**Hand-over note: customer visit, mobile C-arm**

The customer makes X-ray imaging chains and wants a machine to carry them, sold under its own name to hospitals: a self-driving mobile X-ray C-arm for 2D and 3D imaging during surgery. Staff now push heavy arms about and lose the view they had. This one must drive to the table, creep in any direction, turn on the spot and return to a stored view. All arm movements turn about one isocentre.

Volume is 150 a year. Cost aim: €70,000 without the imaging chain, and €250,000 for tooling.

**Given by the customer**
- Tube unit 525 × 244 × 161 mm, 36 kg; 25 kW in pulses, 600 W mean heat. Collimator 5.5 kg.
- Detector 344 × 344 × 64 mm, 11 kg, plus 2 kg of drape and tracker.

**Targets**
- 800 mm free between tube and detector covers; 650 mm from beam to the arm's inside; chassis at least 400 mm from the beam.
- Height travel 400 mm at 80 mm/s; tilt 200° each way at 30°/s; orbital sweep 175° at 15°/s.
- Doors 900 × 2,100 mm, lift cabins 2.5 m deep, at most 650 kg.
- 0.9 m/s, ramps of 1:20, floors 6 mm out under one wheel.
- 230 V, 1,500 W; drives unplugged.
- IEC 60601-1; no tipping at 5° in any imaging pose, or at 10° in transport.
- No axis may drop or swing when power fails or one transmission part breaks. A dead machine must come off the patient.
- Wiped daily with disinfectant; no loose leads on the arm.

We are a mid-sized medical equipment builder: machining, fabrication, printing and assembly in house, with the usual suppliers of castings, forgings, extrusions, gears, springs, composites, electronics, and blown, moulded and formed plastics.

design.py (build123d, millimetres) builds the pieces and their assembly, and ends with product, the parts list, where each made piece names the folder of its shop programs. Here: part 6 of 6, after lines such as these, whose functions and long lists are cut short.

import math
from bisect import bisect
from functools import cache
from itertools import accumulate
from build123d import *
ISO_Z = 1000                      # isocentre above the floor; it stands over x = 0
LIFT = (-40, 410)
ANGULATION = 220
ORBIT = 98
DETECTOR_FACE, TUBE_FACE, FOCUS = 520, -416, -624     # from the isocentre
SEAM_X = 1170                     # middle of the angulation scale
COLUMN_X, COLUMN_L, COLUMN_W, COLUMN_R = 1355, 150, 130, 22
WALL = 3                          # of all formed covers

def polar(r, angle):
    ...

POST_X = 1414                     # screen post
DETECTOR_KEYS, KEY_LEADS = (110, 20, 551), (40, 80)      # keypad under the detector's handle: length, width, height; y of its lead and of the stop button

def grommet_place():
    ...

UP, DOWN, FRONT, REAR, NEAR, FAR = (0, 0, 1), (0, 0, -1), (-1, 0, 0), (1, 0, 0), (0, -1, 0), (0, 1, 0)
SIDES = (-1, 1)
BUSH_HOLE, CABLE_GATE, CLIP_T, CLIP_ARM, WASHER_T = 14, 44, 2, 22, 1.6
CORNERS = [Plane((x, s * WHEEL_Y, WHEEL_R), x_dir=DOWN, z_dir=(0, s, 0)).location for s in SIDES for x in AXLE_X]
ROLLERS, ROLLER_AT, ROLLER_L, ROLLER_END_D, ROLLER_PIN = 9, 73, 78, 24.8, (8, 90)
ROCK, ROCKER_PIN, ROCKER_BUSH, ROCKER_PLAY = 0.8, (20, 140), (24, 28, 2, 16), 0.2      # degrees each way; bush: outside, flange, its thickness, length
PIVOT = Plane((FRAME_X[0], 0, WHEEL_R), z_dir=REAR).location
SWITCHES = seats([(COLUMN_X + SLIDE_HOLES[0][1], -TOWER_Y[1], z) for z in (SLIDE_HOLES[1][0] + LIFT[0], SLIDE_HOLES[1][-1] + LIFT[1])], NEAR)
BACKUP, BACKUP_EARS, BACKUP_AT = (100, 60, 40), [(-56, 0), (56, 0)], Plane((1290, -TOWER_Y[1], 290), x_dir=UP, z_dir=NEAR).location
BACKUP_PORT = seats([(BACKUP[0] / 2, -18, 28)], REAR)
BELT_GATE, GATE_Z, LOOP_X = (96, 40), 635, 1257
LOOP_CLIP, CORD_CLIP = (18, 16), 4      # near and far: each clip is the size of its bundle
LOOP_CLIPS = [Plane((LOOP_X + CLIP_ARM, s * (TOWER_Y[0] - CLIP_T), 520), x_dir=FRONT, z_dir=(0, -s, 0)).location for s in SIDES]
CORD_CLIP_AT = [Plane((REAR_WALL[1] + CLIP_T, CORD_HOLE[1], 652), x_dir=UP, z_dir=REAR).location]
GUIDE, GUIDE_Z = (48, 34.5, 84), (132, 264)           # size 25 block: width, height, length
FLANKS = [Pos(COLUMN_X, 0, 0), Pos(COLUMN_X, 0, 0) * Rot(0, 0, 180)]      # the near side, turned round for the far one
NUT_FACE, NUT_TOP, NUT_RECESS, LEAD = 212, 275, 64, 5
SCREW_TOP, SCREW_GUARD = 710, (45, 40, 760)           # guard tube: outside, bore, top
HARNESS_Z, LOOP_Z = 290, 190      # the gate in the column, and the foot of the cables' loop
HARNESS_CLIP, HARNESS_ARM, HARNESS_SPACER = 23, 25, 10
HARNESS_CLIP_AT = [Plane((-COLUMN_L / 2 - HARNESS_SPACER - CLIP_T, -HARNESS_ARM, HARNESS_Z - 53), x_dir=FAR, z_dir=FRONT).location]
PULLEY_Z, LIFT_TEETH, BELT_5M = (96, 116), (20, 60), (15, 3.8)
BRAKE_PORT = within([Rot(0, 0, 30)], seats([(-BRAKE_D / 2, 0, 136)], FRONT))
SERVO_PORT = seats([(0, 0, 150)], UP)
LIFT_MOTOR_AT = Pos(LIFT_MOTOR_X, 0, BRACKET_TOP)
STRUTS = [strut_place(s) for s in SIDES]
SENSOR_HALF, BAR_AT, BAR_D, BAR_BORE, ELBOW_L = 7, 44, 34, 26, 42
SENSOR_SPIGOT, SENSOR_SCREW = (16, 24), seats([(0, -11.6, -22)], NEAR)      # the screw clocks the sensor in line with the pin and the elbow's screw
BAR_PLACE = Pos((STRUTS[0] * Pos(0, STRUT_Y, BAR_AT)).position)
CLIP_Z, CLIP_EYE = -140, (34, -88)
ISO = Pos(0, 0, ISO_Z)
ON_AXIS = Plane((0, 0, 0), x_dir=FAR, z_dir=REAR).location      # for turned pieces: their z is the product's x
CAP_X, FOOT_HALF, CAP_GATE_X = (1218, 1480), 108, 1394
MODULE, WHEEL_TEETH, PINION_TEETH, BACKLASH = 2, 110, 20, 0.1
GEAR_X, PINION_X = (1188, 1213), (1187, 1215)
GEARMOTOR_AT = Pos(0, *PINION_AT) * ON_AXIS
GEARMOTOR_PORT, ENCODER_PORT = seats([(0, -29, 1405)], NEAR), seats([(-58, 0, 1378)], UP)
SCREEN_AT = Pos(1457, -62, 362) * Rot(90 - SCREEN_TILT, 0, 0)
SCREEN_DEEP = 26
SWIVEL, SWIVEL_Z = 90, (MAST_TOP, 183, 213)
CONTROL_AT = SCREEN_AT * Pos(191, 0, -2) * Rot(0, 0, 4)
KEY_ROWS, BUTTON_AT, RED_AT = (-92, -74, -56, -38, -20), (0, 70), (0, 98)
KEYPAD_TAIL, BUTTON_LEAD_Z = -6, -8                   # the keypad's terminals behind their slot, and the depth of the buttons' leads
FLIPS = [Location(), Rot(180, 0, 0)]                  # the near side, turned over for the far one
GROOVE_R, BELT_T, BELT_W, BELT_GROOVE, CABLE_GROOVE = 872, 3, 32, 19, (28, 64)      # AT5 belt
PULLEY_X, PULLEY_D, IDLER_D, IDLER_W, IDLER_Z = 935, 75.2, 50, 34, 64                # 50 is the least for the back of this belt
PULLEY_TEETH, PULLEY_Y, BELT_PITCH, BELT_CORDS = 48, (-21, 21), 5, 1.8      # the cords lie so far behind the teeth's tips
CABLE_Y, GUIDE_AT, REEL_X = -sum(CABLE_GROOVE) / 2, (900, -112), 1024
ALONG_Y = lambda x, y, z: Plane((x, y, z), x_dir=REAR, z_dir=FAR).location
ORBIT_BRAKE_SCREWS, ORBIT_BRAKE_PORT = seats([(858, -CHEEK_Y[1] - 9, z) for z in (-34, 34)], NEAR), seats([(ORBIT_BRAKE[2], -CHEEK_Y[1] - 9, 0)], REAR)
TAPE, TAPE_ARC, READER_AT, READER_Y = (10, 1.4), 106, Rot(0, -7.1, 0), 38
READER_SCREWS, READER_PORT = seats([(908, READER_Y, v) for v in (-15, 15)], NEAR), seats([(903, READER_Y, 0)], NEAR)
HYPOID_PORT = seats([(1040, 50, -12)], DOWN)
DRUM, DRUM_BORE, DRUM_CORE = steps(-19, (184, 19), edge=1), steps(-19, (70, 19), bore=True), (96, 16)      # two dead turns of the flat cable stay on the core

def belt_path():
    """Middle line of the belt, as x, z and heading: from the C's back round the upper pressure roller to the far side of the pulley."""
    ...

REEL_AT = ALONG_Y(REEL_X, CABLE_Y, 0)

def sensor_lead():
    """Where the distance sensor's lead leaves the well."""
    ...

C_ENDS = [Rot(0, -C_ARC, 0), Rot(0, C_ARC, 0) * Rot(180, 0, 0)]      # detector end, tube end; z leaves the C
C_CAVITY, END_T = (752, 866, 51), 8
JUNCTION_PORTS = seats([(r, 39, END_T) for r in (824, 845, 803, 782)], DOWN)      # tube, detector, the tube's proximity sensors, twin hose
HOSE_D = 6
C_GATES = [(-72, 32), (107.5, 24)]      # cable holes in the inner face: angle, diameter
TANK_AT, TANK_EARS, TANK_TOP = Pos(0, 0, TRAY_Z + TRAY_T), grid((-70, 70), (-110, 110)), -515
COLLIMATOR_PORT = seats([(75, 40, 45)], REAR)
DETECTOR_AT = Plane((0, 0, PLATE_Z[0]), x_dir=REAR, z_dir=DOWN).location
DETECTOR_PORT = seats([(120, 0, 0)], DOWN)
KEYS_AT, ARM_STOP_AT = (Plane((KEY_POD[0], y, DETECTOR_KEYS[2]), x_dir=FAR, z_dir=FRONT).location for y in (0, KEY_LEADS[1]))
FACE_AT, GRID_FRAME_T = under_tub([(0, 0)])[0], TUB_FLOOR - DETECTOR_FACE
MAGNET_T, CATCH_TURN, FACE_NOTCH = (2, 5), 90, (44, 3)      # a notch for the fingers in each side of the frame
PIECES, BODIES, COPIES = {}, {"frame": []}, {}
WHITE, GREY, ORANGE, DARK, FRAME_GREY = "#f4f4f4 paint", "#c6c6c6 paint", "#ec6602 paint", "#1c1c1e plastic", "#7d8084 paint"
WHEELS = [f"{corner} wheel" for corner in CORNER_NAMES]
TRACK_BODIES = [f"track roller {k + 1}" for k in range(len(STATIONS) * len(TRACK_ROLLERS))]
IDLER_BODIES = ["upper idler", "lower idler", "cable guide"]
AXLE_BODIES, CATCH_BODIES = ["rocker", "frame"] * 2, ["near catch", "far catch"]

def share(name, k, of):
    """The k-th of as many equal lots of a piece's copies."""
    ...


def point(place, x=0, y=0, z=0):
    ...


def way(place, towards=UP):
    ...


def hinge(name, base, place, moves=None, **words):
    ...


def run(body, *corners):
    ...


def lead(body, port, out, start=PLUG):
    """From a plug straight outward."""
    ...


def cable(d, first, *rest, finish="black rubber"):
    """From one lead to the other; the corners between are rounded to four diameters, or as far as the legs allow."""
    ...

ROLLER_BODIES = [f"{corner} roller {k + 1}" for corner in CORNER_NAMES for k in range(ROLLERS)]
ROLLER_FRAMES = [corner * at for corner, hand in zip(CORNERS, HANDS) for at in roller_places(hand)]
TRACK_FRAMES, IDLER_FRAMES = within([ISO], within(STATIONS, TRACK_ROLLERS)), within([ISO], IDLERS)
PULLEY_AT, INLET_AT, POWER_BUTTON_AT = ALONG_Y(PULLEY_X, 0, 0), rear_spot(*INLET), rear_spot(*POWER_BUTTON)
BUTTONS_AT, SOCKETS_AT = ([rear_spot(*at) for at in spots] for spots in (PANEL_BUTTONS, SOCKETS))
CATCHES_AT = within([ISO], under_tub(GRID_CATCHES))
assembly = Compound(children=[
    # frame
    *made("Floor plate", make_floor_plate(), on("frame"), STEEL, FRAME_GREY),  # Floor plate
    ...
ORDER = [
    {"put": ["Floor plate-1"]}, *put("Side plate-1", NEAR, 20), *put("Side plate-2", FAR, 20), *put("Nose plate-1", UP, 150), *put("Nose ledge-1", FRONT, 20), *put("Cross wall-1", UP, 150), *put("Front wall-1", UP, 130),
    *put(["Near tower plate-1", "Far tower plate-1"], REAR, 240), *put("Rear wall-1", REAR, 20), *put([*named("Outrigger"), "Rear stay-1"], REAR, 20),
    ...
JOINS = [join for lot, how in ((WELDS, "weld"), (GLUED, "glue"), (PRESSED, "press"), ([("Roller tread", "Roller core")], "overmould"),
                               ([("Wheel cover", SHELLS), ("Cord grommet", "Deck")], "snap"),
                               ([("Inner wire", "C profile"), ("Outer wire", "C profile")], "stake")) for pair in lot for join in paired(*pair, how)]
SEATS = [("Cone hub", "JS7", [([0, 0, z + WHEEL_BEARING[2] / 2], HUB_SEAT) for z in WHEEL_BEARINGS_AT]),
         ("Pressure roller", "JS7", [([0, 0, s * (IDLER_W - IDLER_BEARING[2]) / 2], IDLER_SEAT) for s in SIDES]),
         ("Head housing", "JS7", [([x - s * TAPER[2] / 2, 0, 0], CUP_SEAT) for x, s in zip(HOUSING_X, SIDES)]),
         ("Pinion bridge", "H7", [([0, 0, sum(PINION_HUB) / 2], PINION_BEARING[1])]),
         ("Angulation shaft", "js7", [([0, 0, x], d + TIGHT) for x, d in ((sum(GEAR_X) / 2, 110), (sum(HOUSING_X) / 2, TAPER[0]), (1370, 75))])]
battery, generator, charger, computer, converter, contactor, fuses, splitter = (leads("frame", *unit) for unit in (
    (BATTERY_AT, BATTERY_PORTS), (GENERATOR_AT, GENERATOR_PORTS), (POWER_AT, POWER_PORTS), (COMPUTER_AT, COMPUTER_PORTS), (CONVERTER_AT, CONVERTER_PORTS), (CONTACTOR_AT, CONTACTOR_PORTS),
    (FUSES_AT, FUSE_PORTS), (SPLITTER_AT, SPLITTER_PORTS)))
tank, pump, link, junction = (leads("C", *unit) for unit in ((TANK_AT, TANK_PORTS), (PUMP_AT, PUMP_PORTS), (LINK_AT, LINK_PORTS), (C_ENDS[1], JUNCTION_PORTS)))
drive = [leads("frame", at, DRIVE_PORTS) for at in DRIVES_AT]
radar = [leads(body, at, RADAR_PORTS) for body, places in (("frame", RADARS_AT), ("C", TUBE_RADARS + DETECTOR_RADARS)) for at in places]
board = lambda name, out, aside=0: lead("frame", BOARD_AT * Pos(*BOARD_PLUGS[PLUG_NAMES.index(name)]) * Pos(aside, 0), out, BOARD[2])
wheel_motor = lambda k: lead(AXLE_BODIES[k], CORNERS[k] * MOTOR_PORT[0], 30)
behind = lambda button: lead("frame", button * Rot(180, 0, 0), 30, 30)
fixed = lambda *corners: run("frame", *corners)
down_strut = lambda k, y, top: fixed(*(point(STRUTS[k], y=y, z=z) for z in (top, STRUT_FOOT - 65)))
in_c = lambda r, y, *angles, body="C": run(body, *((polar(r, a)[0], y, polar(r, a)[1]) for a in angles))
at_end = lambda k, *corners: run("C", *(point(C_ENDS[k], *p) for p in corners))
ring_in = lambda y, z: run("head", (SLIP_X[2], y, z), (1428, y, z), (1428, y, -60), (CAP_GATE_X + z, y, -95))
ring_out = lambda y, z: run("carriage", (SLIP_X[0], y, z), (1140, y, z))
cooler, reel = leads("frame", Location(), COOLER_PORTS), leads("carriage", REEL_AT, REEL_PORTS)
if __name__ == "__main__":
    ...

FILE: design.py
    # The harness fills its clips: each cable's side, its place in that side's clip, and its place in the column's. In the gates it spreads.
    HARNESS = {"angulation": (-1, -2.4, -4.7, -2.5, -1.8), "encoder": (-1, 6.2, 1, 8.3, 3.5), "detector": (-1, 4.1, -4.1, 4.3, 7.3), "screen": (-1, 3.5, 5.2, 6.7, -6), "safety": (-1, 0.6, 0.5, 8.8, -1.5),
               "hot": (-1, -2, 5.5, 3.2, 1.4), "cold": (-1, -5.7, 0.8, -8.4, 0.9),
               "earth": (1, 5.7, -3, 3.2, -3.2), "orbit": (1, 0.4, -4.5, 1, -7.9), "tube": (1, -0.3, 3.5, -3.1, 6.2), "brakes": (1, -5.2, -1.9, -5.7, -6.9)}
    spread = lambda name: [1.3 * v for v in HARNESS[name][3:]]
    over_gate = lambda name: run("head", (CAP_GATE_X + spread(name)[1], spread(name)[0], -90))

    def up_column(name):
        """Through the frame's clip, round the loop that follows the lift, through the column's clip, and up past the screw's guard."""
        (side, u, v, a, b), (y, z) = HARNESS[name], spread(name)
        x, clip = COLUMN_X - 38 + z / 2, LOOP_CLIPS[side > 0] * Pos(CLIP_ARM + u, 0, LOOP_CLIP[side > 0] / 2 + v)
        rise = point(FLANKS[0] * HARNESS_CLIP_AT[0], z=HARNESS_CLIP / 2 + b)[0]
        return (fixed(*(tuple(clip.position + (0, 0, up)) for up in (20, -20)), (LOOP_X - u, side * (92 - 1.5 * v), LOOP_Z))
                + run("lift", (rise, a, LOOP_Z), (rise, a, HARNESS_Z + z), (x, y, HARNESS_Z + z), (x, y, SCREW_GUARD[2] + 15), (CAP_GATE_X + z, y, SCREW_GUARD[2] + 65)))

    to_ring, from_ring = (lambda name: ring_in(*spread(name))), (lambda name: ring_out(*spread(name)))

    def coolant_way(s):
        """From the junction box back through the C's cavity to the gate."""
        gate = C_GATES[0][0]
        return lead("C", C_ENDS[1] * JUNCTION_PORTS[3] * Pos(0, -s * HOSE_D / 2), 30) + in_c(788, 11 * s - 10, -100) + in_c(795, 11 * s, -90, -81) + in_c(790, 11 * s, gate) + in_c(690, 11 * s, gate)

    CORD_EYE, CORD_TOP = STRUTS[1] * Pos(*CLIP_EYE, CLIP_Z - 2), Vector(1668, -112, 1055)
    COIL = Plane(CORD_TOP, x_dir=REAR, z_dir=DOWN)
    COIL_TURNS, COIL_R, COIL_PITCH, EARTH_WIRE, HOSE = 23, 12.5, 10, "#58a028 plastic", "#2b62c8 plastic"
    POLES = list(enumerate(("#c02020 rubber", "black rubber")))

    # Mains 230 V 16 A: inlet, earth stud, charger with its switch and fuses. An earth wire goes on from the frame to head and carriage, and a core of the reel's cable to the tank and the C.
    # 48 V 80 A: the battery, which the power button wakes, feeds the generator and the fuse block by single cores of 16 mm2; the charger's are 6 mm2 (25 A). From the fuse block 15 A go to the converter
    # (2 x 1.5 mm2), and 50 A (10 mm2) through the contactor to the distribution block, where each of the seven drives has its own 15 A fuse and lead (2 x 1.5 mm2).
    # 24 V 15 A: converter to computer (10 A), safety board (3 A) and the cooler's fans (1 A). The computer feeds screen and force sensors, and through the slip ring the two window sensors and the detector link, with
    # its detector, keypad and five proximity sensors. The generator feeds the tank (400 V, pulses of 60 A, 600 W mean) and through it collimator and coolant pump.
    # Commands: a fieldbus runs from the computer to the first drive, and on from drive to drive in one control cable with the board's lines; a second cable gives the generator its kV, mA and pulse timing.
    # Each drive has one hybrid cable to its motor, brake and encoder. A second cable takes the ring encoder to the angulation drive, the lift screw's brake and encoder to the lift drive,
    # and the C's two pad brakes and read head to the orbit drive.
    # Stop button, arm stop and halt button, in series, drop the board's force-guided relays, which open the contactor's coil, the drives' safe torque off and the X-ray release, and stay off until the reset button
    # is pressed and let go. The X-ray release reaches the generator only through the exposure button or the foot switch. The monitor socket gives the trolley live images and the hospital's network.
    # The limit sensors, the grip sensor and all fourteen proximity sensors, in one chain, go through the board to inputs of the drives; those of the C and the arm stop come down the reel's cable and the safety cable.
    # While the release button is held, the backup battery feeds the rescue input of the drives that the selector picks, so that a dead machine comes off the patient: wheels, orbit or angulation have their brakes opened
    # and are moved by hand against their shorted motors, and the lift creeps up or down at 5 mm/s.
    CABLES = [
        cable(8, lead("frame", INLET_AT * Rot(180, 0, 0), 30, 22), fixed((1508, 100, 225)), charger(0, 2)),
        cable(3, lead("frame", INLET_AT * Pos(7, 0, 0) * Rot(180, 0, 0), 16, 22), fixed((1560, 112, 222), (1480, 120, 160), (1460, 120, 162)), fixed((1459.5, 120, 195)), finish=EARTH_WIRE),
        cable(3, fixed((1220, 107, 669), (1205, 88, 660), (1205, 74, 650)), fixed((LOOP_X, 76, 650)), up_column("earth"), over_gate("earth"), run("head", (1375, -30, -98)), run("head", (1367, -55, -108)), finish=EARTH_WIRE),
        cable(3, run("head", (1370, -59, -108), (1400, -50, -95)), ring_in(-14, 8)[:-1], finish=EARTH_WIRE),
        cable(3, ring_out(-14, 8), run("carriage", (1121, -14, 0), (1121, 0, -60)), run("carriage", (1128, 0, -83)), finish=EARTH_WIRE),
        *(cable(6, charger(1 + p, 85), fixed((1290, 235, 282 + 8 * p), (1260, 182 + 5 * p, 278 + 5 * p), (1170, 182 + 5 * p, 278 + 5 * p), (1165, 64 + 18 * p, 215)), battery(2 + p, 45), finish=colour) for p, colour in POLES),
        *(cable(9, battery(p, 85), generator(p, 50), finish=colour) for p, colour in POLES),
        *(cable(9, battery(4 + p, 50), fixed((1150, 166 - 3 * p, 298 - 8 * p), (1220, 166 - 3 * p, 298 - 8 * p)), fuses(p, 36 - 4 * p), finish=colour) for p, colour in POLES),
        cable(7, fuses(2, 20), contactor(0, 20), finish=POLES[0][1]),
        cable(7, contactor(1, 54), fixed((1140, 186, 293), (1140, 50, 312)), splitter(7, 35), finish=POLES[0][1]),
        cable(7, fuses(3, 45), fixed((1255, 177, 292), (1150, 177, 292), (1148, 30, 303)), splitter(8, 44)),
        *(cable(6, splitter(k, 26), drive[k](4, 28)) for k in range(7)),
        cable(3, behind(POWER_BUTTON_AT), fixed((1585, 195, 440), (1420, 195, 440), (1380, 215, 303), (1250, 176, 303), (1140, 176, 303)), battery(6, 40)),
        cable(6, computer(6, 42), fixed((1498, 200, 447), (1400, 200, 447), (1300, 240, 505), (1142, 240, 505)), drive[0](1, 34)),
        cable(6, computer(7, 32), fixed((1522, 190, 447), (1400, 190, 447), (1300, 232, 535), (1150, 232, 535)), generator(3, 37)),
        *(cable(8, drive[k](0, 34), drive[k + 1](1, 34)) for k in range(3)),
        cable(8, drive[3](0, 34), drive[4](0, 34)), cable(8, drive[4](1, 34), drive[5](1, 34)), cable(8, drive[5](0, 34), drive[6](1, 34)),
        cable(6, fuses(4, 30), fixed((1353, 160, 448)), converter(0, 24)),
        cable(6, converter(2, 47), fixed((1400, 195, 660), (1508, 195, 665)), computer(0, 27)),
        cable(5, converter(1, 37), fixed((1400, 190, 648), (1480, 190, 648), (1480, -190, 648), (1400, -190, 648), (1290, -185, 560)), board("supply", 40)),
        cable(4, board("contactor", 55), fixed((1400, -202, 658), (1490, -202, 658), (1490, 204, 652), (1400, 204, 652), (1370, 185, 480)), contactor(2, 45)),
        cable(6, board("drives", 95), fixed((1280, -240, 520), (1150, -240, 520), (1120, -100, 560), (1120, 89, 560)), drive[6](0, 50)),
        cable(5, board("generator", 45), fixed((1300, -184, 290), (1150, -184, 290)), generator(4, 31)),
        cable(5, board("computer", 50), fixed((1420, -195, 440), (1498, -195, 440)), computer(3, 37)),
        cable(4, lead("frame", SWITCHES[0], 25, 22), board("limits", 34, -2.5)), cable(4, lead("frame", SWITCHES[1], 18, 22), board("limits", 27, 2.5)),
        cable(4, lead("frame", BACKUP_AT * BACKUP_PORT[0], 20), fixed((1340, -172, 375)), board("backup", 28)),
        *(cable(3, behind(at), fixed((1585, -190 - 6 * k, 434), (1430, -190 - 6 * k, 434)), board("buttons", 44 + 6 * k, 8 * k - 4)) for k, at in enumerate(BUTTONS_AT[:2])),
        cable(4, behind(BUTTONS_AT[2]), fixed((1585, -204, 436), (1430, -204, 436)), board("selector", 66)),
        cable(4, lead("frame", SOCKETS_AT[0] * Rot(180, 0, 0), 30, 22), fixed((1530, -195, 427), (1430, -195, 427), (1385, -205, 504)), board("foot switch", 59)),
        cable(6, lead("frame", SOCKETS_AT[1] * Rot(180, 0, 0), 40, 22), fixed((1550, 212, 400)), computer(8, 54)),
        cable(3, converter(3, 18), fixed((1400, 203, 432), (1560, 203, 432)), cooler(2, 45)),
        cable(4, board("radar", 60), fixed((1400, -215, 215), (1475, -215, 200), (1480, -60, 200)), radar[0](1, 27)),
        cable(4, radar[0](0, 20), fixed((1475, -60, 190), (1472, -205, 190), (1260, -232, 215), (1100, -225, 190), (1000, -222, 178), (1000, -255, 178), (1000, -255, 148)), radar[1](1, 20)),
        *(cable(4, radar[2 + s](s > 0, 20), fixed((786, 255 * s, 148), (786, 255 * s, 178), (786, 215 * s, 178), (730, 178 * s, 158), (660, 178 * s, 158), (600, 14 * s, 180)), radar[2](s < 0, 27)) for s in SIDES),
        cable(4, fixed(point(BAR_PLACE, -31, -11), point(BAR_PLACE, -31, -40), point(BAR_PLACE, 0, -40), point(STRUTS[0], y=-1.4, z=BAR_AT)), down_strut(0, -1.4, 20),
              fixed((1500, -205, 630), (1470, -193, 665), (1400, -193, 665), (1311, -190, 560)), board("stop", 45)),
        cable(3, fixed(point(BAR_PLACE, -26, 18)), fixed(point(BAR_PLACE, -28, 11))),
        cable(2.5, down_strut(0, 2.2, -SENSOR_HALF - SENSOR_SPIGOT[1]), fixed((1540, -170, 665)), computer(2, 32)), cable(2.5, down_strut(1, 0, -SENSOR_HALF - SENSOR_SPIGOT[1]), fixed((1540, 170, 665)), computer(1, 32)),
        *(cable(7, drive[k](2, 30), fixed((1160, y, 260), (1150, y + 10 * s, 190), (1100, 166 * s, 149), (670, 166 * s, 149)), run("rocker", (622, 114 * s, 140)), wheel_motor(n)) for k, n, y, s in ((1, 2, 128, 1), (2, 0, -140, -1))),
        *(cable(7, drive[k](2, 20), fixed((1190, 125 * s, 220)), wheel_motor(n)) for k, n, s in ((0, 3, 1), (3, 1, -1))),
        cable(7, drive[4](3, 15), fixed((1170, -118, 445), (1160, -110, 335), (1170, 0, 335)), lead("frame", LIFT_MOTOR_AT * SERVO_PORT[0], 2)),
        cable(5, drive[4](2, 22), fixed((1205, -116, 450), (1205, -116, 300), (1190, -96, 136), (1255, -96, 136)), lead("frame", FLANKS[0] * BRAKE_PORT[0], 45)),
        cable(7, drive[5](3, 42), fixed((LOOP_X, -85, 640)), up_column("angulation"), over_gate("angulation"), run("head", (1405, 92, -30)), lead("head", GEARMOTOR_AT * GEARMOTOR_PORT[0], 25)),
        cable(5, drive[5](2, 37), fixed((LOOP_X, -65, 635)), up_column("encoder"), over_gate("encoder"), run("head", (1420, -58, -50)), lead("head", ON_AXIS * ENCODER_PORT[0], 34)),
        cable(7, drive[6](2, 42), fixed((LOOP_X, 85, 640)), up_column("orbit"), to_ring("orbit")),
        cable(7, from_ring("orbit"), run("carriage", (1112, 12, -14), (1085, 20, -55)), lead("carriage", HYPOID_PORT[0], 35)),
        cable(5, drive[6](3, 47), fixed((LOOP_X, 66, 645)), up_column("brakes"), to_ring("brakes")),
        *(cable(3, ring_out(15 * s, 15), run("carriage", (1120, 15 * s, 17), (1102, 20 * s, 74), (1102, 109 * s, 74)), lead("carriage", flip * ORBIT_BRAKE_PORT[0], 110)) for s, flip in zip(SIDES, FLIPS)),
        cable(3, ring_out(0, 19), run("carriage", (1105, 4, 40), (1000, 16, 80), (925, 23, 92)), lead("carriage", READER_AT * READER_PORT[0], 7)),
        cable(5, board("arm", 25), fixed((1290, -168, 600), (1266, -168, GATE_Z + 10), (1266, -98, GATE_Z + 10)), up_column("safety"), to_ring("safety")),
        cable(5, from_ring("safety"), run("carriage", (1100, 14, -2)), reel(4, 10)),
        cable(9, generator(2, 137), fixed((1170, 68, GATE_Z), (LOOP_X, 68, GATE_Z)), up_column("tube"), to_ring("tube")),
        cable(9, from_ring("tube"), reel(0, 30)),
        cable(6, computer(4, 42), fixed((1498, -200, 650), (1400, -200, 650), (LOOP_X, -180, GATE_Z + 5), (LOOP_X, -102, GATE_Z + 5)), up_column("detector"), to_ring("detector")),
        cable(6, from_ring("detector"), reel(1, 30)),
        *(cable(2, ring_out(8 * s, 16), run("carriage", (1120, 8 * s, 20), (1098, 20 * s, 86), (1098, 116 * s, 86), (950, 122 * s, 0)), lead("carriage", flip * sensor_lead(), 25, -0.5)) for s, flip in zip(SIDES, FLIPS)),
        cable(5, computer(5, 30), fixed((1522, -188, 656), (1400, -188, 656), (LOOP_X, -170, GATE_Z - 5), (LOOP_X, -96, GATE_Z - 5)), up_column("screen"), over_gate("screen"), run("head", (POST_X, -36, -50), (POST_X, -36, 70), (POST_X, 0, 120), (POST_X, 0, 170)),
              run("screen", (POST_X, 0, 225), (1450, 0, 320)), lead("screen", SCREEN_AT * Pos(0, 0, WALL - SCREEN_DEEP) * Rot(180, 0, 0), 34, 0)),
        # A flat cable, 30 wide, with the cores and two ways for coolant, pays out from the drum into the C's groove and ends in the junction box: one length on the carriage and one on the C
        cable(5, run("drum", (REEL_X + DRUM_CORE[0] / 2 + 2.5, CABLE_Y, 0)), run("carriage", (REEL_X + 52, CABLE_Y, -58), *((GUIDE_AT[0] + x, CABLE_Y, GUIDE_AT[1] + z) for a in (95, 130, 165) for x, z in [polar(IDLER_D / 2 + 3.5, a)])),
              in_c(GROOVE_R + 4, CABLE_Y, -9, body="carriage")),
        cable(5, in_c(GROOVE_R + 4, CABLE_Y, *range(-9, -112, -6)), at_end(1, (GROOVE_R + 3, -CABLE_Y, END_T))),
        cable(9, junction(0, 40), in_c(815, -10, -102), in_c(812, 0, -92, -81, C_GATES[0][0]), in_c(690, 0, C_GATES[0][0]), run("C", (255, 0, -625)), tank(0, 52)),
        cable(6, junction(1, 40), in_c(840, -30, *range(-100, 101, 10)), in_c(800, 0, C_GATES[1][0]), in_c(690, 0, C_GATES[1][0]), run("C", (-225, -50, 630)), link(0, 60)),
        cable(5, tank(2, 37), lead("C", Pos(0, 0, TANK_TOP) * COLLIMATOR_PORT[0], 2)),
        cable(3, tank(3, 24), run("C", (-110, -84, -483)), pump(1, 21)),
        cable(4, junction(2, 40), in_c(803, -28, -102), in_c(780, 0, -90, -81), in_c(778, 0, C_GATES[0][0] - 0.8), in_c(690, 0, C_GATES[0][0] - 0.8), run("C", (226, -31, -632), (230, -37, -530)), radar[5](1, 32)),
        cable(4, radar[5](0, 61), run("C", (150, -100, -501)), radar[6](1, 36)), cable(4, radar[6](0, 36), run("C", (-150, -98, -501)), radar[4](1, 52)),
        cable(4, radar[4](0, 46), radar[8](0, 40)), cable(4, radar[8](1, 20), run("C", (-183, 100, -501)), radar[7](1, 36)),
        cable(4, link(2, 57), lead("C", DETECTOR_AT * DETECTOR_PORT[0], 2)),
        cable(2.5, link(1, 60), run("C", (-216, 45, 622), (-216, 14, 533)), radar[9](1, 13)), cable(2.5, lead("C", KEYS_AT * Pos(KEY_LEADS[0], 0) * Rot(180, 0, 0), 50, 0), run("C", (-200, -14, 533)), radar[9](0, 13)),
        cable(2.5, link(3, 60), run("C", (215, 45, 622), (215, 14, 592)), radar[10](1, 8)), cable(2.5, radar[10](0, 7), radar[13](0, 14)),
        *(cable(2.5, link(4 + (s > 0), 60), radar[11 + (s > 0)](s < 0, 28)) for s in SIDES),
        cable(2.5, lead("C", ARM_STOP_AT * Rot(180, 0, 0), 26, 18), run("C", (-211, KEY_LEADS[1], 624)), link(6, 27)),
        # Coolant: pump, junction box, flat cable, reel, slip ring, column, cooler, and the same way back to the tank's coil.
        cable(HOSE_D, coolant_way(-1), run("C", (240, -18, -620)), pump(0, 50), finish=HOSE), cable(HOSE_D, coolant_way(1), run("C", (245, 45, -622)), tank(1, 42), finish=HOSE),
        *(cable(HOSE_D, from_ring(name), run("carriage", (1095, -10, z)), reel(2 + k, 25), finish=HOSE) for k, (name, z) in enumerate((("hot", 45), ("cold", -45)))),
        *(cable(HOSE_D, cooler(k, 34 + 12 * k), fixed((1510, y, z), (1410, y, z), (1272, y - 20, top), (1272, -100, top)), up_column(name), to_ring(name), finish=HOSE)
          for k, (name, y, z, top) in enumerate((("hot", -188, 449, GATE_Z + 2), ("cold", -201, 449, GATE_Z - 6)))),
    ]
    # The hand control's cord goes through the spout to the keypad's terminals; from there a twin lead takes each button's own two cores on to it.
    in_control = lambda *corners: run("hand control", *(point(CONTROL_AT, *p) for p in corners))
    from_keypad = lambda x, z: in_control((x, KEYPAD_TAIL, 0), (x, KEYPAD_TAIL, z))
    CABLES += [cable(3, from_keypad(-5, BUTTON_LEAD_Z), in_control(*((0, BUTTON_AT[1] - r, BUTTON_LEAD_Z) for r in (8, 30)))),
               cable(3, from_keypad(5, BUTTON_LEAD_Z), in_control((14, BUTTON_AT[1] - 20, BUTTON_LEAD_Z)), in_control(*((x, RED_AT[1], BUTTON_LEAD_Z) for x in (5, 14))))]
    CORD = [cable(4, from_keypad(0, -11) + in_control((0, -166, -11)), fixed(tuple(CORD_TOP + (0, 0, 40))), finish=WHITE),
            cable(4, fixed((1668, -99, 795), (1640, -20, 770), (1690, 90, 830), point(CORD_EYE, z=40), point(CORD_EYE, z=-25), (1610, 70, 775), point(grommet_place(), z=50), point(grommet_place(), z=-30)),
                  fixed(*(point(CORD_CLIP_AT[0], CLIP_ARM, y, CORD_CLIP / 2) for y in (-30, 30)), (1480, -60, 670), (1485, -185, 664), (1400, -185, 664), (1336, -200, 560)), board("hand control", 54))]
    CORD[0]["through"] += [["frame", point(COIL.location, *polar(COIL_R, 90 * k), COIL_PITCH * k / 4), way(COIL.location, (*polar(1, 90 * k + 90), COIL_PITCH / 2 / math.pi / COIL_R))] for k in range(4 * COIL_TURNS)] + CORD[1]["through"]
    CABLES.append(CORD[0])
    # The loop of the orbit belt that the pressure rollers lift off the C and over the pulley: a flat band, 32 wide
    CABLES += [{"d": BELT_T, "finish": "#e6e6e0 plastic", "through": [[body, point(ISO, x, 0, s * z), way(ISO, (polar(1, a)[0], 0, s * polar(1, a)[1]))]
                for body, (x, z, a) in zip([*["carriage"] * 7, "orbit pulley"], belt_path())]} for s in SIDES]

    product = {
        "name": "Self-driving mobile C-arm",
        "yearly": 150,
        "pieces": PIECES,
        "bodies": BODIES,
        "joins": JOINS,

        "joints": [
            {"name": "lift", "type": "slide", "on": "frame", "moves": "lift", "at": [COLUMN_X, 0, GUIDE_Z[1]], "axis": list(UP), "range": list(LIFT)},
            # Both ranges are limits in the drives, read from absolute encoders. The C's buffers stand 2 degrees beyond; the angulation, at over a turn, has no hard stop.
            hinge("angulation", "lift", ISO * Pos(SEAM_X, 0, 0) * ON_AXIS, "carriage", range=[-ANGULATION, ANGULATION]),
            hinge("orbit", "carriage", ISO * ALONG_Y(0, 0, 0), "C", range=[-ORBIT, ORBIT]),
            # A level floor holds the rocker in the middle; it tips only as far as the floor rises or falls under one wheel.
            hinge("rocker", "frame", PIVOT * Pos(0, 0, ROCKER_PIN[1] / 2), range=[-ROCK, ROCK], holds_by="load"),
            *(hinge(wheel, base, Pos(corner.position) * ALONG_Y(0, 0, 0)) for wheel, base, corner in zip(WHEELS, AXLE_BODIES, CORNERS)),
            *(hinge(roller, WHEELS[k // ROLLERS], at) for k, (roller, at) in enumerate(zip(ROLLER_BODIES, ROLLER_FRAMES))),
            hinge("lift screw", "frame", FLANKS[0] * Pos(0, 0, PULLEY_Z[0])), hinge("lift rotor", "frame", LIFT_MOTOR_AT),
            hinge("pinion", "lift", ISO * GEARMOTOR_AT * Pos(0, 0, PINION_X[1])), hinge("orbit pulley", "carriage", ISO * PULLEY_AT), hinge("drum", "carriage", ISO * REEL_AT),
            *(hinge(body, "carriage", at) for body, at in zip(TRACK_BODIES + IDLER_BODIES, TRACK_FRAMES + IDLER_FRAMES)),
            hinge("screen", "lift", ISO * Pos(POST_X, 0, SWIVEL_Z[1]), range=[-SWIVEL, SWIVEL], holds_by=["Swivel base-1", "Swivel top-1"]),
            {"name": "hand control", "type": "slide", "on": "screen", "moves": "hand control", "at": point(ISO * CONTROL_AT), "axis": way(CONTROL_AT, FAR), "range": [0, 140], "loose": True},
            *(hinge(body, "C", at, range=[0, CATCH_TURN], holds_by=[f"Catch base-{n}", f"Face catch-{n}"]) for n, (body, at) in enumerate(zip(CATCH_BODIES, CATCHES_AT), 1)),
            {"name": "grid", "type": "slide", "on": "C", "moves": "grid", "at": point(ISO * FACE_AT), "axis": list(DOWN), "range": [0, 30], "loose": True, "after": dict.fromkeys(CATCH_BODIES, CATCH_TURN)},
        ],
        "stops": [{"joint": "lift", "at": LIFT[0], "between": ["Slide plate-1", "Lower buffer-1"]}, {"joint": "lift", "at": LIFT[1], "between": ["Slide plate-1", "Upper buffer-1"]},
                  *({"joint": "rocker", "at": s * ROCK, "between": [f"Rocker end-{n}", f"Side plate-{n}"]} for n, s in enumerate(SIDES, 1)),
                  *({"joint": "screen", "at": s * SWIVEL, "between": ["Swivel top-1", "Swivel base-1"]} for s in SIDES),
                  *({"joint": body, "at": at, "between": [f"Face catch-{n}", f"Catch base-{n}"]} for n, body in enumerate(CATCH_BODIES, 1) for at in (0, CATCH_TURN))],
        "couples": [
            {"follows": "lift screw", "drive": "lift", "ratio": -360 / LEAD, "between": ["Ball screw-1", "Ball nut-1"], "unit": True},
            {"follows": "lift rotor", "drive": "lift screw", "between": ["Motor pulley-1", "Screw pulley-1"], "belt": "Lift belt-1"},
            {"follows": "pinion", "drive": "angulation", "ratio": -WHEEL_TEETH / PINION_TEETH, "between": ["Pinion-1", "Angulation wheel-1"]},
            {"follows": "orbit pulley", "drive": "orbit", "ratio": 2 * math.pi * (GROOVE_R + BELT_CORDS) / (PULLEY_TEETH * BELT_PITCH), "cable": True},
        ],
        "drives": [
            {"joint": "lift", "by": ["Lift motor-1", "Lift motor shaft-1"], "rated": 4100, "peak": 12000, "speed": 80, "brake": True},
            {"joint": "angulation", "by": ["Angulation motor-1", "Angulation motor shaft-1"], "rated": 560, "peak": 1000, "speed": 30, "brake": True},
            {"joint": "orbit", "by": ["Orbit motor-1", "Orbit motor shaft-1"], "rated": 870, "peak": 1600, "speed": 15, "brake": True},
            *({"joint": wheel, "by": [f"Wheel motor-{k + 1}", f"Wheel motor shaft-{k + 1}"], "rated": 14, "peak": 43, "speed": 690, "brake": True} for k, wheel in enumerate(WHEELS)),
        ],
        "tools": [{"on": "Detector-1", "at": [0, 0, ISO_Z + DETECTOR_FACE], "payload_kg": 2}],      # drape and navigation tracker
        "rolls": {"along": list(FRONT), "wheels": [[wheel, *share("Roller tread", k, 4)] for k, wheel in enumerate(WHEELS)]},
        "tolerances": {"together": [["Carriage flange", "Carriage cheek"], ["Roller block", "Carriage cheek"], ["Column", "Slide plate"], ["Column", "Nut plate"], ["Head housing", "Pinion bridge"]],
                       **{name: {"general": "ISO 2768-mK", "features": [{"at": at, "d": d, "size": size} for at, d in spots]} for name, size, spots in SEATS}},
        "cables": CABLES,
        "order": ORDER,
        "show": [{"move": {"roll": 300, "lift": 120}, "seconds": 1.2}, {"move": {"orbit": -ORBIT}, "seconds": 1}, {"move": {"orbit": ORBIT}, "seconds": 2, "steady": True},
                 {"move": {"orbit": 0, "lift": 300}, "seconds": 1}, {"move": {"angulation": 40}, "seconds": 0.8}, {"move": {"angulation": 0, "lift": 0, "roll": 0}, "seconds": 1.2}],
        "spec": {"grams": 570000, "volts": 230, "watts": 1500},
    }
